We keep hearing from teaching and research labs that run protein and DNA gels on precast cassettes. They want a small vertical gel electrophoresis tank that doesn't leak and doesn't take half a minute of fiddling per gel. It has to run one gel or two. The cassettes are fixed: 100 x 100 mm, 6.5 mm thick at the edges, gel 80 mm wide. The inner plate has a notch 80 mm wide and 10 mm deep in its top edge, and the outer one has a current slot 12 to 14 mm above the foot. People load the wells from above with a fine pipette tip and want to watch the dye run. Power supplies have the usual shrouded 4 mm sockets.

Keep it within 160 x 160 mm on the bench and 200 mm high, leads aside, and under 800 g empty. I want at least 500 mL of outer buffer to soak up heat. Closing or opening it should take no tools and no more than 40 N, and the lid should pull off with under 15 N. A normal run is 200 V, 125 mA, 50 minutes; rate it for 1,500 V DC, 75 W and 70 °C. With the lid on, nobody can touch anything live, and both poles must be cut before the lid has risen 15 mm. The lid mustn't go on the wrong way round. It will go through IEC 61010-1. It lives in salty buffer, gets washed with mild detergent and wiped with alcohol, and is never autoclaved.

We'd make about 10,000 a year, as a mid-priced product. We're an ordinary labware maker: moulding, a machine shop, sheet fabrication and assembly in house, with toolmakers, press shops, turned-part and fastener firms, and cable and rubber suppliers nearby.

---

## What the run and the hands demand

The gel must be the only path between an inner and an outer buffer. The seal sees about 90 mm of water, or 0.9 kPa. That is little pressure, but the seal is long and any leak also shorts the gel.

A normal run puts in 200 V x 0.125 A x 3,000 s = 75 kJ. With about 790 mL of buffer in all, that is a rise of 23 °C before any losses.

The hard cases are the clamp load on thin plastic, the 40 N hand limit, and 1,500 V beside wet fingers.

## Two gels, one inner chamber

I stand the cassettes back to back against a U-shaped core. The room between them is the inner chamber, and the rest of the tank is the outer one. For a single gel, a blank plate (the dam) 6.5 mm thick replaces the second cassette.

| Choice | Taken | Alternative, and why it loses |
|---|---|---|
| Cassettes | back to back | side by side: 200 mm wide against 160 |
| Clamp | one cam lever | plain 1:20 wedge: 175 N x (0.2 + 0.2 + 0.05) = 79 N against 40; two M5 screws: 3.5 mm / 0.8 mm = 4.4 turns each |
| Space behind the stack | open frame | solid block: 49 x 100 x 90 mm = 440 mL, leaving roughly 250 mL of outer buffer |
| Tank | moulded, 3 mm | cemented acrylic sheet: at 6 mm some 200 g more, so about 830 g against 800; thinner, its loaded joints craze sooner when wiped with alcohol |

## One push closes both seals

The load runs from the back wall through lever, pressure block, dam, core and front cassette into two ridges at the front of the tank. The stack is in series, so one cam loads both gaskets.

Each gasket is 4 mm silicone cord in a groove 2.7 mm deep, with 0.4 mm between core and plate. That is 0.9 mm of squeeze, or 22.5 %. The pieces give an estimated 0.36 mm per 100 N and the pivot has 0.15 mm of play. At 175 N, (1.8 - 0.63 - 0.15) / 2 leaves 0.51 mm per cord, or 13 %. Over 272 mm of seal the load is about 0.6 N/mm.

The pivot stands 38 mm above the foot of the stack. The centre of the U-shaped seal line is at 38 mm too, so top and bottom are pressed alike.

The tank's walls need 0.75° of draft, which is 1.3 mm over a cassette's height and more than one cord's squeeze. The ridges are therefore square to the supports under the stack. Three low stops back the bottom run of the seal; they end 10 mm above the cassette's foot, below its current slot.

## A lever that stays shut

The cam's nose centre is 33 mm from the pivot and stops 6° past centre. Opened through 32°, with 1° more from the block's rocking, it gives back 3.5 mm at the pivot: 1.8 mm frees the gaskets and 1.7 mm is play for loading. The block rocks back by only 1°, so its foot still returns 2.8 mm.

On centre, nose friction costs about 200 N x 0.2 x 37 mm / 80 mm = 19 N at the grip. I estimate a 25 N peak with the pivot and the remaining rise. Once shut, the gaskets' push alone would need 175 N x 33 mm x sin 6° / 80 mm = 7.5 N to overcome, and friction adds to that. There is no separate catch.

A fully open lever stands above the rim under the low part of the lid, so the lid can't seat over it.

## Power arrives only with the lid

The leads end in sockets in the lid. One post stands on the core and feeds the anode. The other stands on the tank and feeds a slotted contact plate, where a post hanging from the core picks up the cathode. The slot is 9 mm long, which gives that post 3.75 mm of travel backward as the clamp opens.

The pins enter their sockets by 9.5 and 9.75 mm. The lid's skirt hangs 10.5 mm, so it still covers the rim when the last pin leaves. With eight spring leaves at an estimated 2.2 N each, two posts hold 2 x 8 x 2.2 x 0.2 = 7 N; the lid's weight makes it 8 N.

The upright posts screw into blind bosses, and the hanging one ends in a well that is shut below. The live sockets sit 6 mm up inside their boots. Gas leaves by a 3 x 25 mm slot in the lid's crown; 1 mm wider, it would let IEC 61010-1's 4 mm test pin into the live buffer.

## Pieces, materials and processes

At 10,000 a year the large plastic pieces earn their moulds.

| Piece | Material | Process and what it asks |
|---|---|---|
| Tank, lid | clear PC | injection moulding; even 3 and 2.5 mm walls, draft |
| Core | white PC | injection moulding with slides; cored uprights, flat seal faces; two lugs drilled |
| Pressure block, dam | clear PC | injection moulding; faces in one plane |
| Cam lever | acetal | injection moulding; slides on PC, no flash on the nose |
| Banana post, 3 | brass C260, gilt | cold heading, thread rolling, turned waist |
| Contact plate | brass C260, gilt | stamping; webs wider than the sheet is thick |
| Socket, 2 | brass C360, gilt | turning from bar |
| Boot, 2 | TPE | moulded round socket and soldered lead |

PC rather than acrylic, because acrylic tends to craze when wiped with alcohol under load.

Bought: gilt lantern springs, 0.25 mm platinum wire, PTFE sleeving, silicone cord, M3 inserts, washers and nut, rubber feet, and leads with shrouded 4 mm plugs. Wave washers keep the contacts tight as the plastic settles.

## Order of assembly

1. Stick the feet on the tank, set its insert, lay in the contact plate, screw the post down through it and snap on its spring.
2. Fit the core's insert and hanging post. Thread and sleeve the wires, clamp them between flat washers with the upright post and the nut, snap on the springs, then press in the gaskets.
3. Slide the lever into the block, swung far open, and turn it until the cam snaps past two ledges.
4. Push the finished boots into the lid.
5. Lower core, cassette and dam into the tank, then the block with its lever open. Lock, and test for leaks.
6. Put the lid on, and test continuity and insulation.

## Check against the brief

| Target | Verdict |
|---|---|
| One or two 100 x 100 x 6.5 mm cassettes | met: locked, each place is 6.5 mm thick, and at least 101.3 mm wide |
| Loading from above | met: the core's cross beam leaves 9.75 mm on each side |
| Dye visible | front gel: met, through the clear tank; rear gel: missed in part, as the white cam hides a band about 25 mm high; its middle must be cut out, if the ends can bear the load |
| 160 x 160 x 200 mm | met: 127.5 x 144 x 173 mm |
| Under 800 g | met: about 630 g |
| 500 mL outer buffer | met: about 650 mL up to the wells, or 620 mL with two gels |
| No leak | to be tested |
| Under half a minute of handling per gel | to be tested |
| No tools | met: one hand lever |
| 40 N to close and open | to be tested: 25 N estimated each way |
| Shrouded 4 mm supply sockets | met: shrouded 4 mm plugs |
| Lid under 15 N | to be tested: 8 N estimated |
| Poles cut within 15 mm | lifted level: met, 9.75 mm; lifted at a tilt: missed, as the lid tips on the rim, at most 57 mm from the middle, and the far pin, at 60 mm, doesn't rise |
| Lid one way only | missed: turned round and tilted, it might touch the pins; the ribs against that need working out |
| Nothing live in reach; IEC 61010-1 | missed at the lid's sockets, whose 6 mm of creepage looks short for 1,500 V; the rest to be tested |
| Normal run; 1,500 V, 75 W, 70 °C | to be tested |
| Buffer, detergent, alcohol | to be tested on clamped pieces |
| Mid price | not costed |

Weak spots that are still open or need watching:

- **Reversed lid.** Turned round, its sockets can line up with the posts, but the skirt then lands on the rim. Held level, the pins miss by only 0.75 mm; a tilted lid might touch. Ribs in the lid must keep it off the pins when turned round, however tilted, and level until both pins are out when lifted. By then the skirt has only 10.5 - 9.75 = 0.75 mm left beside the tank, so they must reach well below it; their place and depth need working out, and a trial must show that they don't jam.
- **Creepage.** 6 mm at the sockets looks short for 1,500 V, so the safety test is likely to question it. The sockets must sit as deep in their boots as IEC 61010-1 asks, with longer upright posts. That depth depends on how well the TPE resists tracking when damp and salty, and needs working out; 27 mm of height is left. The hanging post must keep its length, as the floor of its well is only 4.5 mm below its tip.
- **Full power.** At 75 W, buffer at 20 °C could reach 70 °C in about 37 minutes, so long runs need a time limit, to be marked beside the rating. A trial at 75 W must set it, and the buyer must be asked whether it will do, as the brief names none.
- **Inner chamber.** It holds only about 140 mL to the short plates and 160 mL to the brim, so the level needs watching.
- **Contact depth.** The springs' widest point sits only 2.5 mm inside the sockets, so the lid must go fully down.
- **Lever.** It relies on geometry and friction alone, and the other hand must steady the tank.
- **Solvents.** Acetone and chlorinated or aromatic solvents attack PC.

The opened cam, the lid's ribs, the deeper sockets with their longer posts and the marking aren't in the model that follows yet. They and all the open tests, the opened cam's load among them, come before release.

design.py (build123d, millimetres) builds the pieces and their assembly, and ends with product, the parts list, where each made piece names the folder of its shop programs. Its other words: bodies: what moves as one, the first standing still; joins: how the copies of a body hold; joints: a tree, each at 0 in the pose drawn; after: joints that move first; holds_by: the pair that keeps a setting, or hand, or load; loose: taken away before the rest moves; flexible: thin and springy; stops: copies that meet at the end of a range; followers: pushed along until they touch; cables: drawn only; order: each copy with the way it comes from, and how far; show: about six seconds of the product at work; comes_out: pulls right out; prop: only held or worked on; bends: pressed aside as the other moves; in_place: wound, tied or threaded where it sits; yearly: how many are made in a year; spec: the ratings, loads, sizes and flows of such a product; turn: leaves its place by turning. Part 1 of 2:

FILE: design.py
from math import cos, radians, sin, tan

from build123d import *


# Tank: x runs from the rear of the rim to the front, heights from its underside
FOOT_D, FOOT_H = 12.7, 3
FEET = [(14.5, 41), (14.5, -41), (101.5, 31), (101.5, -31)]
TANK_H, WALL, TANK_DRAFT, RIB_DRAFT, SLIGHT_DRAFT = 111, 3, 0.75, 1, 0.6
TANK_REAR, TANK_FRONT, TANK_HALF = 2, 112.5, 55
RECESS_REAR, RECESS_FRONT, RECESS_HALF, BAY_HALF = 75, 97, 61, 43
LIP_W, LIP_H, KNOB_D = 2, 3, 10
SEAL_Y = 43  # ridges, risers, gaskets, ribs of the dam and rails of the block all lie on this line
RIDGE_X, RIDGE_W, LEAD_IN = 92, 3, 1.2
RISER_REAR, RISER_W, RISER_H = 12, 2.5, 5
STOPS, STOP_W, STOP_H, STOP_TOP, STOP_BASE = (-19, 0, 19), 3, 15, 4, 12
RING_X, RING_D, RING_WALL, RING_H = 27, 34, 2, 7
DOME_X, DOME_D, DOME_H = 56, 18, 1.2
TOWER_REAR, TOWER_FRONT, TOWER_W, TOWER_WALL = 46, 77.5, 14, 2.3
TOWER_UP, TOWER_DOWN, GUARD_H = 11, 7, 5  # the guard keeps a finger behind the tower off the plate
TANK_CORNER, ROOM_CORNER, TANK_EDGE = 2.5, 1.2, 0.8

# Terminals: 4 mm banana plugs and sockets, 19 deep
POST_Y, RED_X, BLACK_X, LINK_X = 60, 75.5, 53, 71
PLUG_D, PLUG_L = 4, 19
PIN_D, WAIST_D, WAIST_L, TIP_L, TIP_BEVEL, HEX_AF, HEX_H = 3.9, 3.5, 10.2, 1.8, 1.4, 6, 3
STUD_D, STUD_PITCH, STUD_L, NECK_D, NECK_L, STUD_HOLE = 3, 0.5, 7, 2.7, 1, 3.2  # M3 stud
INSERT_D, INSERT_L, INSERT_HOLE, BOSS_D, BOSS_H = 4, 4, 6, 8, 7.5  # the upright posts end in blind bosses, out of a finger's reach
WASHER_D, WASHER_T, NUT_AF, NUT_H = 7, 0.5, 5.5, 1.5
LANTERN_L, LANTERN_D, LANTERN_T, LANTERN_BAND, LEAVES, LEAF_GAP = 10, 4.3, 0.15, 0.8, 8, 0.5  # narrow gaps: it grips the slot however it is turned
PLATE_T, PLATE_W, PLATE_L, PLATE_R, PLATE_PLAY, SLOT_L = 1.52, 11, 28, 1.5, 0.2, 9
SOCKET_D, SOCKET_L, SOCKET_RECESS, MOUTH = 5.5, 25, 6, 0.3  # the recess gives 6 of creepage to the live socket
CUP_D, CUP_L = 2.5, 3  # blind solder cup
KEY_Z, KEY_W, KEY_D = 20.5, 2, 4.5  # groove that keys the socket in its boot
BOOT_D, BOOT_RIB_D, BOOT_FLANGE_D, BOOT_TOP_D, BOOT_UP, BOOT_DOWN = 8, 8.8, 9.4, 6, 22, 17
LEAD_D = 4

# Cassette and dam: the 100 x 100 mini gel format
GEL_SIZE, GEL_T, GEL_W, GEL_NOTCH, WELLS, WELL_PITCH = 100, 6.5, 80, 10, 10, 7.5
DAM_WALL, DAM_RIB, DAM_LEAD, HUMP_W, HUMP_H = 3, 2.5, 1, 62, 4

# Core: origin in the middle of its underside
CORE_T, CORE_HALF, WINDOW_HALF, SILL, SILL_SAG = 23, 50, 38, 11, 0.8
CHEEK, WEB = 4.5, 3  # walls of the channel round the core
LEFT_H, RIGHT_H, FLANGE_Y, FLANGE_T, FLANGE_LIP, LEFT_GUSSET, RIGHT_GUSSET = 115, 132, 65, 3.5, 1.5, 7, 15
HEX_SINK = 1  # a keyway stops the hanging post from turning and brings its spring level with the plate
BEAM_Z, BEAM_H, BEAM_T = 82, 15, 3.5
GUIDE_Y, GUIDE_T, GUIDE_OUT, LEFT_TAPER, RIGHT_TAPER = 50.7, 3.5, 6, 5.5, 18
CORD_D, CORD_OVER, SEAL_Z, SEAL_R = 4, 5, 4.5, 6
CORD_SQUEEZE, GROOVE_W, GROOVE_DEPTH = 0.9, 5, 2.7  # at 175 N, wall and pivot give way and leave 13 % of squeeze
NIB_GAP, NIB_L, NIB_YS, NIB_HEIGHTS = 3.6, 4, (-30, -10, 10, 30), (18, 42, 66, 90)  # nibs that hold the cord in its groove
ANCHOR_L = 10  # each end of the cord snaps into a round seat with overhanging lips
WIRE_D, SLEEVE_D, SLEEVE_BORE, WIRE_HOLE, WIRE_X = 0.25, 1.2, 0.6, 2, 3.5
WIRE_TOP_Y, WIRE_WEB_Z, EYE_Y, EYE_SIZE, EYE_T, LOOP_R, TWISTS = 43, 116, 32, 5, 2.5, 2.2, 3
ANODE_Z, LUG_Z, LUG_W, LUG_HOLE = 3, 0.8, 4.5, 1.5  # the anode hangs below the gas that gathers under the sill

# Wedge: the block's origin lies under the face of its rails, the lever's in its pivot
BLOCK_H, BLOCK_HALF, RAIL_W, RAIL_OUT, PANEL_T, SIDE_Y, SIDE_T = 96, 50, 2.5, 2, 3, 41.5, 3.4
ARCH_HALF, ARCH_SILL, ARCH_SPRING, ARCH_TOP, TAB_H = 30, 14, 56, 72, 9
HEEL_L, HEEL_H, ROCK = 43, 18, 1  # it rocks only a little, so that its toe comes back with it
SILL_RIB_Z, SILL_RIB_L, SILL_RIB_T = 6, 14, 2.4  # backs the push tabs
LEDGE_Z, LEDGE_T, LEDGE_OUT = 14, 2.4, 1.6  # the cam snaps in past two ledges, and then can't swing as far as ENTRY
PIVOT_BACK, PIVOT_H, STUB_D, STUB_L, STUB_PLAY, STUB_FLAT, ENTRY = 12, 38, 6, 3.8, 0.3, 1, 70
NOSE_R, OVER_CENTRE, SWING, CAM_L, CAM_SPREAD = 4.5, 6, 32.2, 19, 22  # past centre the gaskets keep the lever on its stop
LEVER_HALF, LEVER_T, HUB_R, GRIP_LOW, GRIP_KNEE, GRIP_TOP, GRIP_LEAN = 41, 3.4, 6.5, 71.5, 74.5, 83, 25
ELBOW_X, ELBOW_Z, ARM_FRONT = 2.5, 66, 11.5  # over the block the arms step forward to the grip, clear of a rear cassette

# Lid: heights from the tank's rim
LID_WALL, LID_DRAFT, LID_EDGE, LID_BLEND, SKIRT_DOWN, HOOD_H, CROWN_H = 2.5, 1, 3, 1.5, 10.5, 37, 43
SKIRT_REAR, SKIRT_BOW, SKIRT_REAR_HALF, SKIRT_TURN, SKIRT_HALF = -4, 5, 67, 52, 72
SKIRT_STEP, SKIRT_FRONT, SKIRT_BAY = 103.5, 118.5, 50
HOOD_REAR, HOOD_BOW, HOOD_HALF, HOOD_FRONT = 34, 5, 70.5, 100.5
CROWN_REAR, CROWN_BOW, CROWN_HALF, CROWN_FRONT, CROWN_NOSE = 52, 3, 54, 99, 17
VENT_X, VENT_W, VENT_L, COLLAR_D, COLLAR_H = 74.5, 3, 25, 12.5, 6  # the vent keeps out a 4 mm test pin
LID_CORNER, LID_NOOK, HOOD_CORNER, CROWN_CORNER, CEILING_EDGE = 4.5, 1.5, 8, 5, 0.5
EJECTOR_MARKS, MARK_D, CROWN_MARK_Y, CROWN_MARK_D = [(43, 60), (88, 60)], 6, 22.5, 12

# The locked stack, from the ridges backward
RIM_Z = FOOT_H + TANK_H
SEAT_Z = FOOT_H + WALL + RISER_H
SEAL_GAP = CORD_D - CORD_SQUEEZE - GROOVE_DEPTH
CORE_X = RIDGE_X - GEL_T - SEAL_GAP - CORE_T / 2
DAM_X = CORE_X - CORE_T / 2 - SEAL_GAP
BLOCK_X = DAM_X - GEL_T
PIVOT_X, PIVOT_Z = BLOCK_X - PIVOT_BACK, SEAT_Z + PIVOT_H
BACK_WALL_X = TANK_REAR + WALL + (RIM_Z - PIVOT_Z) * tan(radians(TANK_DRAFT))
CAM_THROW = ((PIVOT_X - BACK_WALL_X) * cos(radians(TANK_DRAFT)) - NOSE_R) / cos(radians(OVER_CENTRE))
PLATE_Z = RIM_Z + TOWER_UP
PLATE_X, SLOT_X = TOWER_FRONT - 0.5 - PLATE_L / 2, LINK_X - 1.25
LANTERN_Z = HEX_H + PLUG_L - TIP_L - WAIST_L
STOP_X = PIVOT_BACK - RAIL_OUT - PANEL_T  # the back of the block's panel, from the pivot
SLACK = CAM_THROW * (cos(radians(OVER_CENTRE)) - cos(radians(SWING + ROCK - OVER_CENTRE)))  # how far the wedge comes back
CHANNEL_Y, CHANNEL_Z = WINDOW_HALF + WEB, SILL - SILL_SAG - WEB
EYE_Z, LUG_Y = SILL + EYE_SIZE / 2, WINDOW_HALF
UP = (Align.CENTER, Align.CENTER, Align.MIN)


def both_sides(half):
    return half + [(x, -y) for x, y in reversed(half)]


def upright(part):
    return [e for e in part.edges() if abs(e.tangent_at(0.5).Z) > 0.9]


def drafted(builder, reach, angle=RIB_DRAFT):
    """A sketch extruded along the vector reach, its sides leaning in by the angle."""
    way, solids = Vector(reach), []
    for face in builder.sketch.faces():
        solid = Solid.extrude(face, way)
        sides = [f for f in solid.faces() if abs(f.normal_at().dot(way)) < 0.01]
        solids.append(solid.draft(sides, Plane(face.center(), z_dir=way), angle))
    return solids


def tank_body(inset):
    """The tank's outside, or with an inset the room in it."""
    plan = [(TANK_REAR, TANK_HALF), (RECESS_REAR, TANK_HALF), (RECESS_REAR, RECESS_HALF),
            (RECESS_FRONT, RECESS_HALF), (RECESS_FRONT, BAY_HALF), (TANK_FRONT, BAY_HALF)]
    with BuildPart() as body:
        with BuildSketch(Plane.XY.offset(TANK_H)) as rim:
            Polygon(*both_sides(plan)[::-1], align=None)
            offset(amount=-inset, kind=Kind.INTERSECTION)
        add(drafted(rim, (0, 0, inset - TANK_H), TANK_DRAFT))
        fillet(upright(body), ROOM_CORNER if inset else TANK_CORNER)
        chamfer(body.edges().group_by(Axis.Z)[0], TANK_EDGE)
    return body.part


def make_tank():
    rim, floor, deck = Plane.XY.offset(TANK_H), Plane.XY.offset(WALL), Plane.XY.offset(TANK_H + TOWER_UP)
    with BuildPart() as tank:
        # lip round the rear of the rim, and its knob
        with BuildSketch(rim) as lip:
            Rectangle(RECESS_REAR + 1, 2 * (TANK_HALF + LIP_W), align=(Align.MIN, Align.CENTER))
            fillet(lip.vertices().group_by(Axis.X)[0], 3)
            Circle(KNOB_D / 2)
        extrude(amount=-LIP_H)
        add(tank_body(0))
        # terminal tower: the plate lies between kerbs, over a well that is shut below
        with BuildSketch(rim, mode=Mode.PRIVATE) as tower:
            with Locations((TOWER_REAR, POST_Y)):
                Rectangle(TOWER_FRONT - TOWER_REAR, TOWER_W, align=(Align.MIN, Align.CENTER))
        add(drafted(tower, (0, 0, TOWER_UP + GUARD_H), TANK_DRAFT) + drafted(tower, (0, 0, -TOWER_DOWN), TANK_DRAFT))
        add(tank_body(WALL), mode=Mode.SUBTRACT)
        with BuildSketch(Plane.XY.offset(TANK_H + TOWER_UP + GUARD_H), mode=Mode.PRIVATE) as top:
            with Locations((PLATE_X - PLATE_L / 2 - 0.5, POST_Y)):
                Rectangle(2 * PLATE_L, 2 * TOWER_W, align=(Align.MIN, Align.CENTER))
        add(drafted(top, (0, 0, PLATE_T - GUARD_H)), mode=Mode.SUBTRACT)
        with Locations(deck * Pos(PLATE_X - PLATE_L / 2 - PLATE_PLAY, POST_Y)):
            Box(2 * PLATE_L, PLATE_W + PLATE_PLAY, GUARD_H, align=(Align.MIN, Align.CENTER, Align.MIN), mode=Mode.SUBTRACT)
        with Locations(deck * Pos(BLACK_X, POST_Y)):
            Hole(INSERT_D / 2, INSERT_HOLE)
        under, boss_end = rim.offset(-TOWER_DOWN), BLACK_X + BOSS_D / 2
        for plane, rear, front, reach in ((deck, boss_end + 1, TOWER_FRONT - TOWER_WALL, -TOWER_UP),
                                          (under, TOWER_REAR + TOWER_WALL, RECESS_REAR - 0.3, TOWER_DOWN - LIP_H),
                                          (under, TOWER_REAR + TOWER_WALL, boss_end - 1, TOWER_DOWN + TOWER_UP - BOSS_H)):
            with BuildPart(mode=Mode.SUBTRACT) as pocket:
                with BuildSketch(plane, mode=Mode.PRIVATE) as mouth:
                    with Locations((rear, POST_Y)):
                        Rectangle(front - rear, TOWER_W - 2 * TOWER_WALL, align=(Align.MIN, Align.CENTER))
                add(drafted(mouth, (0, 0, reach), TANK_DRAFT))
                fillet(upright(pocket), ROOM_CORNER)
                chamfer(pocket.edges().group_by(Axis.Z)[-1 if reach > 0 else 0], TANK_EDGE)
        # two ridges and three stops back the front cassette: their faces stand square to the risers
        backing = [(s * SEAL_Y, (WALL, RIDGE_W + 2), (WALL, RIDGE_W), TANK_H - WALL) for s in (1, -1)]
        backing += [(y, (STOP_BASE, STOP_W), (STOP_TOP, STOP_W - 0.5), STOP_H) for y in STOPS]
        for y, (base_l, base_w), (top_l, top_w), high in backing:
            with Locations(Pos(RIDGE_X, y, WALL) * Rot(90, 0, 0)):
                Wedge(base_l, high, base_w, 0, (base_w - top_w) / 2, top_l, (base_w + top_w) / 2, align=(Align.MIN, Align.MIN, Align.CENTER))
        chamfer([tank.edges().sort_by_distance((RIDGE_X, s * SEAL_Y, TANK_H))[0] for s in (1, -1)], LEAD_IN)
        # risers, floor ring and its web
        with BuildSketch(floor, mode=Mode.PRIVATE) as risers:
            with Locations((RISER_REAR, SEAL_Y), (RISER_REAR, -SEAL_Y)):
                Rectangle(RIDGE_X + 1 - RISER_REAR, RISER_W, align=(Align.MIN, Align.CENTER))
        add(drafted(risers, (0, 0, RISER_H)))
        with BuildSketch(floor, mode=Mode.PRIVATE) as ring:
            with Locations((TANK_REAR + WALL, 0)):
                Rectangle(RING_D / 2, RISER_W, align=(Align.MIN, Align.CENTER))
            with Locations((RING_X, 0)):
                Circle(RING_D / 2)
                Circle(RING_D / 2 - RING_WALL, mode=Mode.SUBTRACT)
        add(drafted(ring, (0, 0, RING_H)))
        # dome over the gate
        with BuildSketch(Plane.XZ):
            with BuildLine():
                arc = TangentArc((DOME_X, WALL + DOME_H), (DOME_X + DOME_D / 2, WALL), tangent=(1, 0))
                Polyline(arc @ 1, (DOME_X, WALL), arc @ 0)
            make_face()
        revolve(axis=Axis((DOME_X, 0, 0), (0, 0, 1)))
    return tank.part


def bowed(x, half, bow, inset):
    """An arc across the lid, from y = -half to half; its middle stands out by bow along x."""
    inward = -inset if bow > 0 else inset
    edge = x + inward * (1 - 2 * abs(bow) / half)
    return ThreePointArc((edge, inset - half), (x + bow + inward, 0), (edge, half - inset))


def lid_plans(inset):
    """Skirt, hood and crown seen from above."""
    with BuildSketch() as skirt:
        with BuildLine():
            rear = bowed(SKIRT_REAR, SKIRT_REAR_HALF, -SKIRT_BOW, inset)
            steps = [(SKIRT_TURN, SKIRT_HALF), (SKIRT_STEP, SKIRT_HALF), (SKIRT_STEP, SKIRT_BAY), (SKIRT_FRONT, SKIRT_BAY)]
            front = Polyline(*both_sides([(x - inset, y - inset) for x, y in steps]))
            TangentArc(front @ 0, rear @ 1, tangent=(-1, 0))
            TangentArc(front @ 1, rear @ 0, tangent=(-1, 0))
        make_face()
        back, _, step, bay = skirt.vertices().group_by(Axis.X)
        left, *nooks, right = step.sort_by(Axis.Y)
        fillet([*back, left, right, *bay], LID_CORNER - inset)
        fillet(nooks, LID_NOOK + inset)
    with BuildSketch() as hood:
        with BuildLine():
            rear = bowed(HOOD_REAR, HOOD_HALF, -HOOD_BOW, inset)
            Polyline(rear @ 1, *both_sides([(HOOD_FRONT - inset, HOOD_HALF - inset)]), rear @ 0)
        make_face()
        corners = hood.vertices().group_by(Axis.X)
        fillet(corners[0], HOOD_CORNER - inset)
        fillet(corners[1], LID_CORNER - inset)
    with BuildSketch() as crown:
        with BuildLine():
            rear, nose = bowed(CROWN_REAR, CROWN_HALF, -CROWN_BOW, inset), bowed(CROWN_FRONT, CROWN_HALF, CROWN_NOSE, inset)
            Line(rear @ 0, nose @ 0)
            Line(rear @ 1, nose @ 1)
        make_face()
        fillet(crown.vertices(), CROWN_CORNER - inset)
    return skirt.sketch, hood.sketch, crown.sketch


def lid_tiers(inset):
    """Skirt, hood and crown as solids; with an inset, the rooms under them."""
    tiers = []
    for plan, low, top in zip(lid_plans(inset), (-SKIRT_DOWN, -1, -1), (LID_WALL, HOOD_H, CROWN_H)):
        with BuildPart() as tier:
            with BuildSketch(Plane.XY.offset(low - inset)) as base:
                add(plan)
            add(drafted(base, (0, 0, top - low), LID_DRAFT))
            if inset:
                chamfer(tier.edges().group_by(Axis.Z)[-1], CEILING_EDGE)
            else:
                fillet(tier.edges().group_by(Axis.Z)[-1], LID_EDGE)
        tiers.append(tier.part)
    return tiers


def make_lid():
    with BuildPart() as lid:
        for tier in lid_tiers(0):
            add(tier)
        # blends where the hood rises from the deck and the crown from the hood
        for foot in ((HOOD_REAR - HOOD_BOW, 0, LID_WALL), (CROWN_REAR - CROWN_BOW, 0, HOOD_H)):
            fillet(lid.edges().sort_by_distance(foot)[0], LID_BLEND)
        for tier in lid_tiers(LID_WALL):
            add(tier, mode=Mode.SUBTRACT)
        with Locations((RED_X, -POST_Y, HOOD_H - COLLAR_H), (BLACK_X, POST_Y, HOOD_H - COLLAR_H)):
            Cone(COLLAR_D / 2 - 0.1, COLLAR_D / 2, COLLAR_H - 1, align=UP)
            Cylinder(BOOT_D / 2, COLLAR_H, align=UP, mode=Mode.SUBTRACT)
        with Locations(*[(x, y, HOOD_H - LID_WALL) for x, y in both_sides(EJECTOR_MARKS)]):
            Cylinder(MARK_D / 2, 0.1, align=UP, mode=Mode.SUBTRACT)
        with Locations(*[(x, y, CROWN_H - LID_WALL) for x, y in both_sides([(VENT_X, CROWN_MARK_Y)])]):
            Cylinder(CROWN_MARK_D / 2, 0.1, align=UP, mode=Mode.SUBTRACT)
        with BuildSketch(Plane.XY.offset(CROWN_H)):
            with Locations((VENT_X, 0)):
                RectangleRounded(VENT_W, VENT_L, 1)
        extrude(amount=-LID_WALL, mode=Mode.SUBTRACT)
    return lid.part


def seal_band(width):
    """A strip along the gasket's line."""
    with BuildSketch() as band:
        for grow, mode in ((width / 2, Mode.ADD), (-width / 2, Mode.SUBTRACT)):
            with Locations((0, SEAL_Z - grow)):
                RectangleRounded(2 * (SEAL_Y + grow), 2 * RIGHT_H, SEAL_R + grow, align=(Align.CENTER, Align.MIN), mode=mode)
    return band.sketch


def make_core(drilled=True):
    uprights = ((-1, LEFT_H, LEFT_GUSSET, LEFT_TAPER), (1, RIGHT_H, RIGHT_GUSSET, RIGHT_TAPER))
    channel = CORE_T - 2 * CHEEK
    with BuildPart() as core:
        with BuildSketch(Plane.YZ):
            left, right = ([(s * CORE_HALF, 0), (s * CORE_HALF, h - FLANGE_T - gusset), (s * (FLANGE_Y - FLANGE_LIP), h - FLANGE_T),
                            (s * FLANGE_Y, h - FLANGE_T), (s * FLANGE_Y, h), (0, h)] for s, h, gusset, _ in uprights)
            Polygon(*right, *left[::-1], align=None)
        extrude(amount=CORE_T / 2, both=True)
        with BuildSketch(Plane.YZ, mode=Mode.PRIVATE) as window:
            Polygon((0, SILL - SILL_SAG), (WINDOW_HALF, SILL), (WINDOW_HALF, RIGHT_H + 1), (-WINDOW_HALF, RIGHT_H + 1), (-WINDOW_HALF, SILL), align=None)
        for s in (1, -1):
            add(drafted(window, (s * CORE_T / 2, 0, 0), -RIB_DRAFT), mode=Mode.SUBTRACT)
        # channels round the outside
        with BuildSketch(Plane.XZ):
            Trapezoid(channel + 0.2, CHANNEL_Z, 90 - RIB_DRAFT, align=(Align.CENTER, Align.MIN))
        extrude(amount=CHANNEL_Y, both=True, mode=Mode.SUBTRACT)
        for s, h, _, taper in uprights:
            with BuildSketch():
                with Locations(Rot(0, 0, 90 + 90 * s) * Pos(0, -CHANNEL_Y)):
                    Trapezoid(channel + 0.8, FLANGE_Y - CHANNEL_Y, 90 - RIB_DRAFT, align=(Align.CENTER, Align.MAX))
            extrude(amount=h - FLANGE_T, mode=Mode.SUBTRACT)
            # guide that runs in the tank's recess and keeps the cassette in line
            back, front, top = channel / 2 + 0.8, CORE_T / 2, h - FLANGE_T - 2
            with BuildPart():
                with BuildSketch():
                    Polygon(*[(x, s * y) for x, y in ((back, CORE_HALF - 1), (front, CORE_HALF - 1), (front, GUIDE_Y), (front + GUIDE_OUT, GUIDE_Y + 0.2),
                                                      (front + GUIDE_OUT, GUIDE_Y + GUIDE_T - 0.2), (back, GUIDE_Y + GUIDE_T))][::s], align=None)
                extrude(amount=top)
                split(bisect_by=Plane((front + 0.5, 0, top), z_dir=(-taper, 0, 0.5 - GUIDE_OUT)))
        # cross beam, and two eyes for the cathode
        with BuildSketch(Plane.YZ):
            with Locations((0, BEAM_Z)):
                Rectangle(2 * WINDOW_HALF + 2, BEAM_H)
        extrude(amount=BEAM_T / 2, both=True)
        with BuildSketch(Plane.YZ):
            with Locations((EYE_Y, EYE_Z), (-EYE_Y, EYE_Z)):
                Rectangle(EYE_SIZE, EYE_SIZE + 1)
                Circle(WIRE_HOLE / 2, mode=Mode.SUBTRACT)
        extrude(amount=EYE_T / 2, both=True)
        # two lugs for the anode, drilled through
        with BuildSketch(Plane.XY.offset(CHANNEL_Z), mode=Mode.PRIVATE) as lugs:
            with Locations((0, LUG_Y), (0, -LUG_Y)):
                Rectangle(LUG_W, WEB)
        add(drafted(lugs, (0, 0, LUG_Z - CHANNEL_Z)))
        if drilled:
            with Locations(Plane.XZ * Pos(0, ANODE_Z)):
                Hole(LUG_HOLE / 2, CHANNEL_Y)
        # gasket grooves, wide enough for the cord to spread, but for the nibs and the seats at their ends
        for s in (1, -1):
            with BuildSketch(Plane.YZ.offset(s * CORE_T / 2)):
                add(seal_band(GROOVE_W))
                with Locations(*[(0, z) for z in NIB_HEIGHTS]):
                    Rectangle(2 * CORE_HALF, NIB_L, mode=Mode.SUBTRACT)
                with Locations(*[(y, SEAL_Z) for y in NIB_YS]):
                    Rectangle(NIB_L, 2 * GROOVE_W, mode=Mode.SUBTRACT)
                add(seal_band(NIB_GAP))
                with Locations(*[(side * SEAL_Y, h - ANCHOR_L) for side, h, *_ in uprights]):
                    Rectangle(2 * GROOVE_W, RIGHT_H, align=(Align.CENTER, Align.MIN), mode=Mode.SUBTRACT)
            extrude(amount=-s * GROOVE_DEPTH, mode=Mode.SUBTRACT)
            with Locations(*[(s * (CORE_T / 2 - GROOVE_DEPTH + NIB_GAP / 2), side * SEAL_Y, h - ANCHOR_L) for side, h, *_ in uprights]):
                Cylinder(NIB_GAP / 2, ANCHOR_L, align=UP, mode=Mode.SUBTRACT)
        # blind boss for the upright post
        with Locations((RED_X - CORE_X, -POST_Y, LEFT_H - BOSS_H)):
            Cone(BOSS_D / 2 - 0.1, BOSS_D / 2, BOSS_H - FLANGE_T, align=UP)
        with Locations((RED_X - CORE_X, -POST_Y, LEFT_H)):
            Hole(INSERT_D / 2, INSERT_HOLE)
        # keyway and hole for the hanging post, and holes for the wires
        with Locations((LINK_X - CORE_X, POST_Y, RIGHT_H - FLANGE_T)):
            Box(HEX_AF + 0.2, 2 * (FLANGE_Y - POST_Y), HEX_SINK, align=UP, mode=Mode.SUBTRACT)
            Hole(STUD_HOLE / 2, FLANGE_T)
        with Locations((0, -WIRE_TOP_Y, LEFT_H), (WIRE_X, WIRE_TOP_Y, RIGHT_H)):
            Hole(WIRE_HOLE / 2, FLANGE_T)
        with Locations(Plane.XZ.offset(-CHANNEL_Y) * Pos(WIRE_X, WIRE_WEB_Z)):
            Cylinder(WIRE_HOLE / 2, WEB + 1, align=UP, mode=Mode.SUBTRACT)
    return core.part


def make_gasket():
    with BuildPart() as gasket:
        with BuildLine() as path:
            FilletPolyline((0, -SEAL_Y, LEFT_H + CORD_OVER), (0, -SEAL_Y, SEAL_Z), (0, SEAL_Y, SEAL_Z),
                           (0, SEAL_Y, RIGHT_H + CORD_OVER), radius=SEAL_R)
        with BuildSketch(Plane(path.line @ 0, z_dir=path.line % 0)):
            Circle(CORD_D / 2)
        sweep()
    return gasket.part


def terminal(x, side, top):
    """A wire's loop between two washers, laid the way the thread tightens, and on to the edge of the washers."""
    z = top + WASHER_T + WIRE_D / 2
    loop = [(x - side * LOOP_R * cos(radians(a)), side * (POST_Y + LOOP_R * sin(radians(a))), z) for a in range(315, -1, -45)]
    return [*loop, (x - side * LOOP_R, side * (POST_Y - WASHER_D / 2), z)]


def twist(x, y, z, way):
    """A wire's end, wound round its own span."""
    r = 1.6 * WIRE_D
    return [(x + r * cos(radians(90 * k)), y + way * 0.6 * WIRE_D * k, z + r * sin(radians(90 * k))) for k in range(4 * TWISTS + 1)]


def cathode_route():
    """From the right post through the upright into the inner chamber, across it between the eyes, and tied to the far one."""
    start, y, x = terminal(LINK_X - CORE_X, 1, RIGHT_H), WINDOW_HALF - 0.7, (EYE_T + WIRE_D) / 2
    lead = [(WIRE_X, WIRE_TOP_Y, start[-1][2]), (WIRE_X, WIRE_TOP_Y, WIRE_WEB_Z), (WIRE_X, y, WIRE_WEB_Z), (WIRE_X, y, EYE_Z), (WIRE_X, EYE_Y + 2, EYE_Z)]
    back = (EYE_SIZE + WIRE_D) / 2 - EYE_Y
    span = [(WIRE_X, EYE_Y), (-x, EYE_Y), (-x, -EYE_Y), (x, -EYE_Y), (x, back)]
    return start, lead, [*[(*p, EYE_Z) for p in span], *twist(-x, back, EYE_Z, 1)]


def anode_route():
    """From the left post over the flange, down the channel, through the lugs in the outer chamber, and tied to the far one."""
    start, x, out = terminal(RED_X - CORE_X, -1, LEFT_H), (LUG_W + WIRE_D) / 2, (WEB + WIRE_D) / 2
    lead = [(0, -WIRE_TOP_Y, start[-1][2]), (0, -WIRE_TOP_Y, ANODE_Z), (0, -LUG_Y - out, ANODE_Z)]
    span = [(0, LUG_Y + out), (x, LUG_Y + out), (x, LUG_Y - out - WIRE_D)]
    return start, lead, [*[(*p, ANODE_Z) for p in span], *twist(0, LUG_Y - out - WIRE_D, ANODE_Z, -1)]


def make_wire(route, d=WIRE_D, bore=0):
    with BuildPart() as wire:
        with BuildLine():
            Polyline(*route)
        with BuildSketch(Plane(route[0], z_dir=Vector(route[1]) - Vector(route[0]))):
            Circle(d / 2)
            if bore:
                Circle(bore / 2, mode=Mode.SUBTRACT)
        sweep(transition=Transition.RIGHT)
    return wire.part


def make_sleeve(lead):
    """Covers the wire from the top of the flange to its span."""
    return make_wire([Vector(lead[0]) - (0, 0, 1), *lead[1:]], SLEEVE_D, SLEEVE_BORE)


def keyhole():
    """The pivot's bore, and the slot that the stub's flat passes when the lever is swung far open."""
    with BuildSketch() as hole:
        Circle((STUB_D + STUB_PLAY) / 2)
        with Locations((0, (STUB_D + STUB_PLAY) / 2)):
            Rectangle(PIVOT_BACK, STUB_D + STUB_PLAY - STUB_FLAT, align=(Align.MAX, Align.MAX))
    return hole.sketch


def make_block():
    toe, back, nose = -RAIL_OUT, -RAIL_OUT - PANEL_T, -PIVOT_BACK - STUB_D - 1
    with BuildPart() as side:
        with BuildSketch(Plane.YZ.offset(back), mode=Mode.PRIVATE) as root:
            with Locations((SIDE_Y + SIDE_T / 2, BLOCK_H / 2)):
                Rectangle(SIDE_T, BLOCK_H + 2)
            with Locations((SIDE_Y, LEDGE_Z)):
                Rectangle(2 * LEDGE_OUT, LEDGE_T)
        add(drafted(root, (-HEEL_L, 0, 0), SLIGHT_DRAFT))
        with BuildSketch(Plane.XZ) as outline:
            Polygon((back, 0), (back, BLOCK_H - 4), (nose, PIVOT_H + 12), (nose, HEEL_H + 4), (-HEEL_L, HEEL_H), (-HEEL_L, 0), align=None)
            fillet([v for v in outline.vertices() if v.X < back and v.Y > 0], 3)
            with Locations((-PIVOT_BACK, PIVOT_H)):
                add(keyhole(), mode=Mode.SUBTRACT)
        extrude(amount=BLOCK_HALF, dir=(0, 1, 0), mode=Mode.INTERSECT)
        chamfer(side.edges().sort_by_distance((-HEEL_L, SIDE_Y - LEDGE_OUT, LEDGE_Z))[0], LEAD_IN)
    with BuildPart() as block:
        # front panel with its arched window
        with BuildSketch(Plane.YZ.offset(toe)):
            RectangleRounded(2 * BLOCK_HALF, BLOCK_H, 2, align=(Align.CENTER, Align.MIN))
            with BuildLine():
                arch = ThreePointArc((-ARCH_HALF, ARCH_SPRING), (0, ARCH_TOP), (ARCH_HALF, ARCH_SPRING))
                FilletPolyline(arch @ 1, (ARCH_HALF, ARCH_SILL), (-ARCH_HALF, ARCH_SILL), arch @ 0, radius=4)
            make_face(mode=Mode.SUBTRACT)
        extrude(amount=-PANEL_T)
        # two rails and three push tabs
        with BuildSketch(Plane.YZ.offset(toe)):
            with Locations((SEAL_Y, 1), (-SEAL_Y, 1)):
                Rectangle(RAIL_W, BLOCK_H - 2, align=(Align.CENTER, Align.MIN))
            with Locations(*[(y, 1) for y in STOPS]):
                Rectangle(RAIL_W, TAB_H, align=(Align.CENTER, Align.MIN))
        extrude(amount=RAIL_OUT)
        chamfer([block.edges().sort_by_distance((0, s * SEAL_Y, BLOCK_H - 1))[0] for s in (1, -1)], LEAD_IN)
        with BuildSketch(Plane.YZ.offset(back), mode=Mode.PRIVATE) as rib:
            with Locations((0, SILL_RIB_Z)):
                Rectangle(2 * SIDE_Y + SIDE_T, SILL_RIB_T)
        add(drafted(rib, (-SILL_RIB_L, 0, 0)))
        # side panels, their lower edges tapered so that the block rocks on its toe
        add([side.part, side.part.mirror(Plane.XZ)])
        split(bisect_by=Plane((toe, 0, 0), z_dir=(tan(radians(ROCK)), 0, 1)))
    return block.part


def cam_section(inset=0):
    """The V of the cam, its nose past centre; with an inset, its hollow."""
    spread = tan(radians(CAM_SPREAD))
    with BuildSketch() as cam:
        with Locations(Rot(0, 0, TANK_DRAFT - OVER_CENTRE) * Pos(-CAM_THROW, 0)):
            r, length = NOSE_R - inset, CAM_L + inset
            tip = (-r * sin(radians(CAM_SPREAD)), r * cos(radians(CAM_SPREAD)))
            Circle(r)
            Polygon(*both_sides([(length, tip[1] + (length - tip[0]) * spread), tip]), align=None)
    return cam.sketch


def grip_line():
    x, top = STOP_X + LEVER_T / 2, GRIP_TOP + HUMP_H
    return [(x, GRIP_LOW), (x, GRIP_KNEE), (x - (top - GRIP_KNEE) * tan(radians(GRIP_LEAN)), top)]


def grip_section():
    with BuildSketch() as grip:
        with BuildLine():
            FilletPolyline(*grip_line(), radius=12)
            offset(amount=LEVER_T / 2, side=Side.BOTH)
        make_face()
    return grip.sketch


def arm_outline():
    """From the cam's lower lip, up the front and down the back to its upper lip. The flat at STOP_X lands on the block."""
    lower, upper = ((v.X, v.Y) for v in cam_section().vertices().sort_by(Axis.X)[-2:].sort_by(Axis.Y))
    flat = BLOCK_H - PIVOT_H
    return [lower, (0, -HUB_R), (HUB_R, 0), (HUB_R, flat - 11), (STOP_X, flat - 7), (STOP_X, flat + 1), (ARM_FRONT, flat + 5),
            (ARM_FRONT, GRIP_LOW), (STOP_X, GRIP_TOP - 2), (STOP_X, GRIP_LOW), (ELBOW_X, ELBOW_Z), upper]


def hump(half, top):
    """Outline of grip and dam: square shoulders at the height top, an arc between them."""
    with BuildSketch() as shape:
        with BuildLine():
            arc = ThreePointArc((-HUMP_W / 2, top), (0, top + HUMP_H), (HUMP_W / 2, top))
            FilletPolyline(arc @ 1, (half, top), (half, top - GEL_SIZE), (-half, top - GEL_SIZE), (-half, top), arc @ 0, radius=2)
        make_face()
    return shape.sketch


def make_lever():
    cam, hollow, grip, arm = cam_section(), cam_section(LEVER_T), grip_section(), arm_outline()
    slope = tan(radians(SLIGHT_DRAFT))
    with BuildPart() as lever:
        with BuildSketch(Plane.XZ):
            add([cam, grip])
            Circle(HUB_R)
            Polygon(*arm, align=None)
        extrude(amount=LEVER_HALF, both=True)
        # open between the arms, but for cam and grip
        with BuildPart(mode=Mode.SUBTRACT):
            with BuildSketch(Plane.XY.offset(-GRIP_TOP)):
                Polygon(*both_sides([(x, LEVER_HALF - LEVER_T + x * slope) for x in (20, -40)]), align=None)
            extrude(amount=3 * GRIP_TOP)
            with BuildSketch(Plane.XZ):
                add(cam)
                add(hollow, mode=Mode.SUBTRACT)
                add(grip)
            extrude(amount=LEVER_HALF, both=True, mode=Mode.SUBTRACT)
        with BuildSketch(Plane.XY.offset(-GRIP_TOP)):
            Polygon(*both_sides([(x, LEVER_HALF - abs(x) * slope) for x in (20, 0, -40)]), align=None)
        extrude(amount=3 * GRIP_TOP, mode=Mode.INTERSECT)
        with BuildSketch(Plane.YZ):
            add(hump(LEVER_HALF + 0.5, GRIP_TOP))
        extrude(amount=2 * CAM_THROW, both=True, mode=Mode.INTERSECT)
        # pivot stubs
        for side in (1, -1):
            with BuildSketch(Plane.XZ.offset(side * (LEVER_HALF - 1))):
                Circle(STUB_D / 2)
                with Locations(Rot(0, 0, -ENTRY) * Pos(0, STUB_FLAT - STUB_D / 2)):
                    Rectangle(STUB_D, STUB_D, align=(Align.CENTER, Align.MAX), mode=Mode.SUBTRACT)
            extrude(amount=side * (STUB_L + 1))
    return lever.part


def make_dam():
    with BuildPart() as dam:
        with BuildSketch(Plane.YZ):
            add(hump(GEL_SIZE / 2, GEL_SIZE))
        extrude(amount=-DAM_WALL)
        chamfer(dam.faces().sort_by(Axis.X)[-1].edges(), DAM_LEAD)
        # a rib behind the gasket's line brings it to a cassette's thickness
        with BuildSketch(Plane.YZ.offset(-DAM_WALL)) as rib:
            for grow, mode in ((DAM_RIB / 2, Mode.ADD), (-DAM_RIB / 2, Mode.SUBTRACT)):
                with Locations((0, GEL_SIZE / 2)):
                    RectangleRounded(2 * (SEAL_Y + grow), GEL_SIZE - 2 * (SEAL_Z - grow), 2 + grow, mode=mode)
        add(drafted(rib, (DAM_WALL - GEL_T, 0, 0)))
    return dam.part


def make_cassette():  # both plates and the gel as one solid
    with BuildPart() as cassette:
        Box(GEL_T, GEL_SIZE, GEL_SIZE, align=(Align.MAX, Align.CENTER, Align.MIN))
        with Locations((-GEL_T, 0, GEL_SIZE)):
            Box(GEL_T / 2 + 0.5, GEL_W, GEL_NOTCH, align=(Align.MIN, Align.CENTER, Align.MAX), mode=Mode.SUBTRACT)
        with Locations((-GEL_T / 2, 0, GEL_SIZE - GEL_NOTCH)):
            with GridLocations(0, WELL_PITCH, 1, WELLS):
                Box(1, WELL_PITCH - 2.5, GEL_NOTCH, align=(Align.CENTER, Align.CENTER, Align.MAX), mode=Mode.SUBTRACT)
        with Locations((0, 0, STOP_H - 2)):
            Box(GEL_T, GEL_W - 4, 2, mode=Mode.SUBTRACT)
    return cassette.part


def turned(profile):
    with BuildPart() as piece:
        with BuildSketch(Plane.XZ):
            Polygon(*profile, align=None)
        revolve(axis=Axis.Z)
    return piece.part


def make_post():
    pin, waist, stud, top = PIN_D / 2, WAIST_D / 2, STUD_D / 2, HEX_H + PLUG_L
    with BuildPart() as post:
        add(turned([(0, -STUD_L), (stud, -STUD_L), (stud, -NECK_L), (NECK_D / 2, -NECK_L), (NECK_D / 2, 0), (pin, 0),
                    (pin, LANTERN_Z), (waist, LANTERN_Z), (waist, top - TIP_L),
                    (pin, top - TIP_L), (pin, top - TIP_BEVEL), (pin - TIP_BEVEL, top), (0, top)]))
        with BuildSketch():
            RegularPolygon(HEX_AF / 2, 6, major_radius=False)
        extrude(amount=HEX_H)
    return post.part


def make_lantern():
    end, belly = WAIST_D / 2, LANTERN_D / 2 - LANTERN_T
    with BuildPart() as lantern:
        with BuildSketch(Plane.XZ):
            with BuildLine():
                inner, outer = (ThreePointArc((end + t, LANTERN_BAND), (belly + t, LANTERN_L / 2), (end + t, LANTERN_L - LANTERN_BAND)) for t in (0, LANTERN_T))
                Polyline(inner @ 0, (end, 0), (end + LANTERN_T, 0), outer @ 0)
                Polyline(inner @ 1, (end, LANTERN_L), (end + LANTERN_T, LANTERN_L), outer @ 1)
            make_face()
        revolve(axis=Axis.Z)
        with Locations((0, 0, LANTERN_L / 2)):
            with PolarLocations(belly, LEAVES, start_angle=180 / LEAVES):
                Box(2, LEAF_GAP, LANTERN_L - 2 * LANTERN_BAND - 0.2, mode=Mode.SUBTRACT)
            with PolarLocations(belly, 1, start_angle=180 / LEAVES):  # the seam, which lets it spring over the post's tip
                Box(2, LEAF_GAP, LANTERN_L, mode=Mode.SUBTRACT)
    return lantern.part


def make_contact_plate():
    with BuildPart() as plate:
        with BuildSketch():
            RectangleRounded(PLATE_L, PLATE_W, PLATE_R)
            with Locations((BLACK_X - PLATE_X, 0)):
                Circle(STUD_HOLE / 2, mode=Mode.SUBTRACT)
            with Locations((SLOT_X - PLATE_X, 0)):  # long, so that the core can move as the clamp closes
                SlotOverall(SLOT_L, PLUG_D, mode=Mode.SUBTRACT)
        extrude(amount=PLATE_T)
    return plate.part


def make_socket():
    r, bore, cup, key = SOCKET_D / 2, PLUG_D / 2, CUP_D / 2, KEY_D / 2
    cone = 1 / tan(radians(59))
    return turned([(bore + MOUTH, 0), (r, 0), (r, KEY_Z), (key, KEY_Z), (key, KEY_Z + KEY_W), (r, KEY_Z + KEY_W), (r, SOCKET_L),
                   (cup, SOCKET_L), (cup, SOCKET_L - CUP_L), (0, SOCKET_L - CUP_L - cup * cone), (0, PLUG_L + bore * cone), (bore, PLUG_L), (bore, MOUTH)])


def make_boot():
    r, rib, mouth, top = BOOT_D / 2, BOOT_RIB_D / 2, SOCKET_D / 2 - 0.2, SOCKET_RECESS + SOCKET_L - BOOT_DOWN
    socket = Pos(0, 0, SOCKET_RECESS - BOOT_DOWN) * make_socket()
    with BuildPart() as boot:
        with BuildSketch(Plane.XZ):
            with BuildLine():
                ribs = [p for z in (-COLLAR_H - 1.8, -COLLAR_H) for p in ((r, z - 1.4), (rib, z - 0.5), (rib, z - 0.1), (r, z))]
                neck = Polyline((BOOT_TOP_D / 2, BOOT_UP), (LEAD_D / 2, BOOT_UP), (LEAD_D / 2, top), (mouth, top - 1), (mouth, -BOOT_DOWN), (r - 0.3, -BOOT_DOWN),
                                (r, 0.5 - BOOT_DOWN), *ribs, (r, 0), (BOOT_FLANGE_D / 2, 0), (BOOT_FLANGE_D / 2, 0.8), (r + 0.3, 1.5))
                TangentArc(neck @ 1, neck @ 0, tangent=(0, 1))
            make_face()
        revolve(axis=Axis.Z)
        add(socket, mode=Mode.SUBTRACT)
        with Locations((0, 0, -BOOT_DOWN)):
            Cylinder(LEAD_D / 2, BOOT_DOWN + BOOT_UP, align=UP, mode=Mode.SUBTRACT)
    return boot.part


def make_supply_plug():  # shrouded 4 mm plug for the power supply
    return turned([(0, 0), (3, 0), (4.5, 14), (5, 14), (5, 38), (4, 38), (4, 54), (2, 54), (2, 57), (0, 57)])


def make_foot():
    return turned([(0, -FOOT_H), (FOOT_D / 2 - 1, -FOOT_H), (FOOT_D / 2, 0), (0, 0)])


def make_washer():
    return turned([(STUD_HOLE / 2, 0), (WASHER_D / 2, 0), (WASHER_D / 2, WASHER_T), (STUD_HOLE / 2, WASHER_T)])


def make_insert():
    return turned([(STUD_D / 2, -INSERT_L), (INSERT_D / 2, -INSERT_L), (INSERT_D / 2, 0), (STUD_D / 2, 0)])


def make_nut():
    with BuildPart() as nut:
        with BuildSketch():
            RegularPolygon(NUT_AF / 2, 6, major_radius=False)
            Circle(STUD_D / 2, mode=Mode.SUBTRACT)
        extrude(amount=NUT_H)
    return nut.part

CORE_AT = Location((CORE_X, 0, SEAT_Z))
# the faces that carry the washers: plate, left flange, right flange; on the flanges the wire lies between two flat washers
FACES = [Location((BLACK_X, POST_Y, PLATE_Z + PLATE_T)), Location((RED_X, -POST_Y, SEAT_Z + LEFT_H)), Location((LINK_X, POST_Y, SEAT_Z + RIGHT_H))]
OVER_WIRE = [face * Pos(0, 0, WASHER_T + WIRE_D) for face in FACES[1:]]
WAVES = [under * Pos(0, 0, WASHER_T) for under in (FACES[0], *OVER_WIRE)]
POSTS = [*[wave * Pos(0, 0, WASHER_T) for wave in WAVES[:2]], FACES[2] * Pos(0, 0, HEX_SINK - FLANGE_T) * Rot(180, 0, 90)]
RED_AT, BLACK_AT = (RED_X, -POST_Y, RIM_Z + HOOD_H), (BLACK_X, POST_Y, RIM_Z + HOOD_H)
RED_END, BLACK_END = (-50, -108, 5), (-112, 44, 5)

if __name__ == "__main__":
    post, lantern, washer, insert, foot = make_post(), make_lantern(), make_washer(), make_insert(), make_foot()
    gasket, boot, socket, plug = make_gasket(), make_boot(), make_socket(), make_supply_plug()
    cathode, anode = cathode_route(), anode_route()
    cord_x = CORE_T / 2 - GROOVE_DEPTH + CORD_D / 2
    assembly = Compound(children=[
        Location((0, 0, FOOT_H)) * make_tank(),  # Tank-1
        *[Location((x, y, FOOT_H)) * foot for x, y in FEET],  # Foot
        Location((PLATE_X, POST_Y, PLATE_Z)) * make_contact_plate(),  # Contact plate-1
        *[seat * insert for seat in (FACES[0] * Pos(0, 0, -PLATE_T), FACES[1])],  # Insert
        *[seat * post for seat in POSTS],  # Banana post
        *[seat * Pos(0, 0, LANTERN_Z) * lantern for seat in POSTS],  # Lantern spring
        *[seat * washer for seat in FACES + OVER_WIRE],  # Flat washer
        *[seat * washer for seat in WAVES],  # Washer
        WAVES[2] * Pos(0, 0, WASHER_T) * make_nut(),  # Nut-1
        CORE_AT * make_core(),  # Core-1
        *[CORE_AT * Pos(side * cord_x, 0, 0) * gasket for side in (1, -1)],  # Gasket
        CORE_AT * make_wire(sum(cathode, [])),  # Cathode wire-1
        CORE_AT * make_sleeve(cathode[1]),  # Cathode sleeve-1
        CORE_AT * make_wire(sum(anode, [])),  # Anode wire-1
        CORE_AT * make_sleeve(anode[1]),  # Anode sleeve-1
        Location((RIDGE_X, 0, SEAT_Z)) * make_cassette(),  # Gel cassette-1
        Location((DAM_X, 0, SEAT_Z)) * make_dam(),  # Buffer dam-1
        Location((BLOCK_X, 0, SEAT_Z)) * make_block(),  # Pressure block-1
        Location((PIVOT_X, 0, PIVOT_Z)) * make_lever(),  # Cam lever-1
        Location((0, 0, RIM_Z)) * make_lid(),  # Lid-1
        Location(RED_AT) * boot,  # Red boot-1
        Location(BLACK_AT) * boot,  # Black boot-1
        *[Location(at) * Pos(0, 0, SOCKET_RECESS - BOOT_DOWN) * socket for at in (RED_AT, BLACK_AT)],  # Socket
        Location(RED_END, (0, -90, 0)) * plug,  # Red supply plug-1
        Location(BLACK_END, (0, -90, 0)) * plug,  # Black supply plug-1
    ])

LIFT, LID_OFF, LID_AWAY, OUT = [0, 0, 1], 120, 230, 110
UNLOCKED = {"lid": LID_OFF, "lever": -SWING}
GRIP_AT, LID_AT = [PIVOT_X + STOP_X - 4, 0, PIVOT_Z + GRIP_TOP - 3], [HOOD_FRONT - 1, -POST_Y, RIM_Z + HOOD_H - 12]
CLAMP = [["Cam lever-1", "Tank-1"], ["Cam lever-1", "Pressure block-1"], ["Gasket-2", "Buffer dam-1"], ["Gasket-1", "Gel cassette-1"]]
PLUGS = [["Lantern spring-1", "Socket-2"], ["Lantern spring-2", "Socket-1"]]
TERMINALS = [*[f"{name}-{k}" for name in ("Banana post", "Lantern spring", "Washer") for k in (2, 3)],
             *[f"Flat washer-{k}" for k in (2, 3, 4, 5)], "Insert-2", "Nut-1"]


def lead(finish, boot, bends, end):
    """A lead from its socket, out through the boot, to the supply plug."""
    start = [("lid", [*boot[:2], boot[2] + z], LIFT) for z in (SOCKET_RECESS + SOCKET_L - BOOT_DOWN, BOOT_UP - 3)]
    return {"d": LEAD_D, "finish": finish, "through": [*start, *bends, ("frame", end, [-1, 0, 0])]}


def act(name, joint, grip, at, by, curve):
    """What the hand does while the other one steadies the tank; the curve gives newtons along the joint's travel."""
    return {"act": name, "joint": joint, "from": curve[0][0], "to": curve[-1][0], "grip": grip, "at": at, "hold": "Tank-1",
            "by": by, "curve": curve, "source": "worked"}


product = {
    "name": "Vertical mini gel electrophoresis cell",
    "yearly": 10000,
    "pieces": {
        "Tank": {"folder": "tank", "material": "PC", "finish": "clear"},
        "Lid": {"folder": "lid", "material": "PC", "finish": "clear"},
        "Core": {"folder": "core", "material": "PC", "finish": "white plastic"},
        "Pressure block": {"folder": "block", "material": "PC", "finish": "clear"},
        "Cam lever": {"folder": "lever", "material": "acetal (POM)", "finish": "white plastic"},
        "Buffer dam": {"folder": "dam", "material": "PC", "finish": "clear"},
        "Contact plate": {"folder": "contact_plate", "material": "brass C260", "finish": "gold"},
        "Banana post": {"folder": "post", "material": "brass C260", "finish": "gold",
                        "threads": [{"male": True, "d": STUD_D, "pitch": STUD_PITCH, "from": [0, 0, -STUD_L], "to": [0, 0, -NECK_L]}]},
        "Socket": {"folder": "socket", "material": "brass C360", "finish": "gold"},
        "Red boot": {"folder": "boot", "material": "TPE", "finish": "#c0281e plastic"},
        "Black boot": {"folder": "boot", "material": "TPE", "finish": "black plastic"},
        "Lantern spring": {"bought": "lantern contact spring for 4 mm plugs, gilt", "material": "phosphor bronze", "finish": "gold", "flexible": True},
        "Washer": {"bought": "DIN137 M3", "finish": "gold"},  # a wave washer: it keeps the contact tight as the plastic settles
        "Flat washer": {"bought": "ISO7089 M3", "finish": "gold"},
        "Nut": {"bought": "ISO4035 M3", "finish": "gold"},
        "Insert": {"bought": "INSERT M3x4", "finish": "brass"},
        "Gasket": {"bought": "silicone cord 4, 40 Shore A, cut to length", "material": "silicone", "finish": "#d8d5c4 rubber"},
        "Foot": {"bought": "FOOT 12.7x3", "finish": "black rubber"},
        "Cathode wire": {"bought": "platinum wire 0.25", "material": "platinum", "finish": "silver", "flexible": True},
        "Anode wire": {"bought": "platinum wire 0.25", "material": "platinum", "finish": "silver", "flexible": True},
        "Cathode sleeve": {"bought": "PTFE sleeving 0.6 x 1.2", "material": "PTFE", "finish": "black plastic", "flexible": True},
        "Anode sleeve": {"bought": "PTFE sleeving 0.6 x 1.2", "material": "PTFE", "finish": "black plastic", "flexible": True},
        "Red supply plug": {"bought": "4 mm safety plug with retractable sleeve, red", "finish": "#c0281e plastic", "grams": 8},
        "Black supply plug": {"bought": "4 mm safety plug with retractable sleeve, black", "finish": "black plastic", "grams": 8},
        "Gel cassette": {"bought": "precast mini gel cassette 100 x 100", "material": "SAN", "finish": "clear", "grams": 55, "prop": True},
    },
    "bodies": {
        "frame": ["Tank-1"],
        "core": ["Core-1", "Gasket-1", "Gasket-2", "Cathode wire-1", "Cathode sleeve-1", "Anode wire-1", "Anode sleeve-1", *TERMINALS],
        "cassette": ["Gel cassette-1"],
        "dam": ["Buffer dam-1"],
        "block": ["Pressure block-1"],
        "lever": ["Cam lever-1"],
        "lid": ["Lid-1", "Red boot-1", "Black boot-1", "Socket-1", "Socket-2"],
    },
    "joins": [
        *[[f"Foot-{k}", "Tank-1", "glue"] for k in (1, 2, 3, 4)],
        *[[f"Lantern spring-{k}", f"Banana post-{k}", "snap"] for k in (1, 2, 3)],
        ["Insert-1", "Tank-1", "press"], ["Insert-2", "Core-1", "press"],
        ["Gasket-1", "Core-1", "press"], ["Gasket-2", "Core-1", "press"],
        ["Anode wire-1", "Core-1", "tie"], ["Cathode wire-1", "Core-1", "tie"],
        ["Red boot-1", "Socket-1", "overmould"], ["Black boot-1", "Socket-2", "overmould"],
        ["Red boot-1", "Lid-1", "snap"], ["Black boot-1", "Lid-1", "snap"],
        ["Cam lever-1", "Pressure block-1", "snap"],  # past the ledges; it then turns freely
    ],
    "joints": [
        {"name": "lid", "type": "slide", "on": "frame", "moves": "lid", "at": RED_AT, "axis": LIFT, "range": [0, LID_AWAY], "loose": True,
         "holds_by": ["Lantern spring-2", "Socket-1"]},
        # unlocked, the wedge slides back by SLACK as it rocks onto its heel: together a turn about a line far below its toe
        {"name": "wedge", "type": "turn-slide", "on": "frame", "moves": "block", "at": [BLOCK_X - RAIL_OUT, 0, PIVOT_Z - SLACK / radians(ROCK)], "axis": LIFT,
         "about": [0, 1, 0], "range": {"slide": [0, OUT], "turn": [-ROCK, 0.06]}, "comes_out": True, "holds_by": "hand",
         "after": {**UNLOCKED, "lid": LID_AWAY, "dam": OUT}},
        {"name": "lever", "type": "hinge", "on": "block", "moves": "lever", "at": [PIVOT_X, 0, PIVOT_Z], "axis": [0, 1, 0], "range": [-SWING, 0],
         "after": {"lid": LID_OFF}, "holds_by": ["Cam lever-1", "Tank-1"]},
        {"name": "dam", "type": "slide", "on": "block", "moves": "dam", "at": [DAM_X, 0, SEAT_Z], "axis": LIFT, "range": [0, OUT], "loose": True,
         "after": UNLOCKED},
        {"name": "cassette", "type": "slide", "on": "frame", "moves": "cassette", "at": [RIDGE_X, 0, SEAT_Z], "axis": LIFT, "range": [0, OUT], "loose": True,
         "after": UNLOCKED},
        # unlocked, the core also moves back by the front gasket's squeeze
        {"name": "core", "type": "slide", "on": "frame", "moves": "core", "at": [CORE_X, 0, SEAT_Z], "axis": LIFT, "range": [0, OUT], "loose": True,
         "after": UNLOCKED},
    ],
    "followers": [{"joint": "wedge.turn", "between": ["Cam lever-1", "Tank-1"], "toward": -1}],
    "stops": [{"joint": "lever", "at": 0, "between": ["Cam lever-1", "Pressure block-1"]},
              {"joint": "lid", "at": 0, "between": ["Lid-1", "Tank-1"]}],
    "bends": [*PLUGS, ["Lantern spring-3", "Contact plate-1"], ["Gasket-1", "Gel cassette-1"], ["Gasket-2", "Buffer dam-1"]],
    "cables": [
        lead("#c8401e plastic", RED_AT, [("lid", [65, -61, 175], [-1, -0.1, -0.1]), ("lid", [33, -66, 157], [-1, -0.25, -0.9]),
                                         ("lid", [11, -80, 112], [-0.1, -0.3, -1]), ("frame", [3, -96, 52], [-0.4, -0.15, -1])], RED_END),
        lead("black plastic", BLACK_AT, [("lid", [63, 60, 176], [1, 0.1, 0]), ("lid", [98, 72, 153], [0.5, 0.5, -1]),
                                         ("lid", [92, 86, 100], [-0.5, 0.2, -1]), ("frame", [-41, 68, 2], [-1, -0.1, 0])], BLACK_END),
    ],
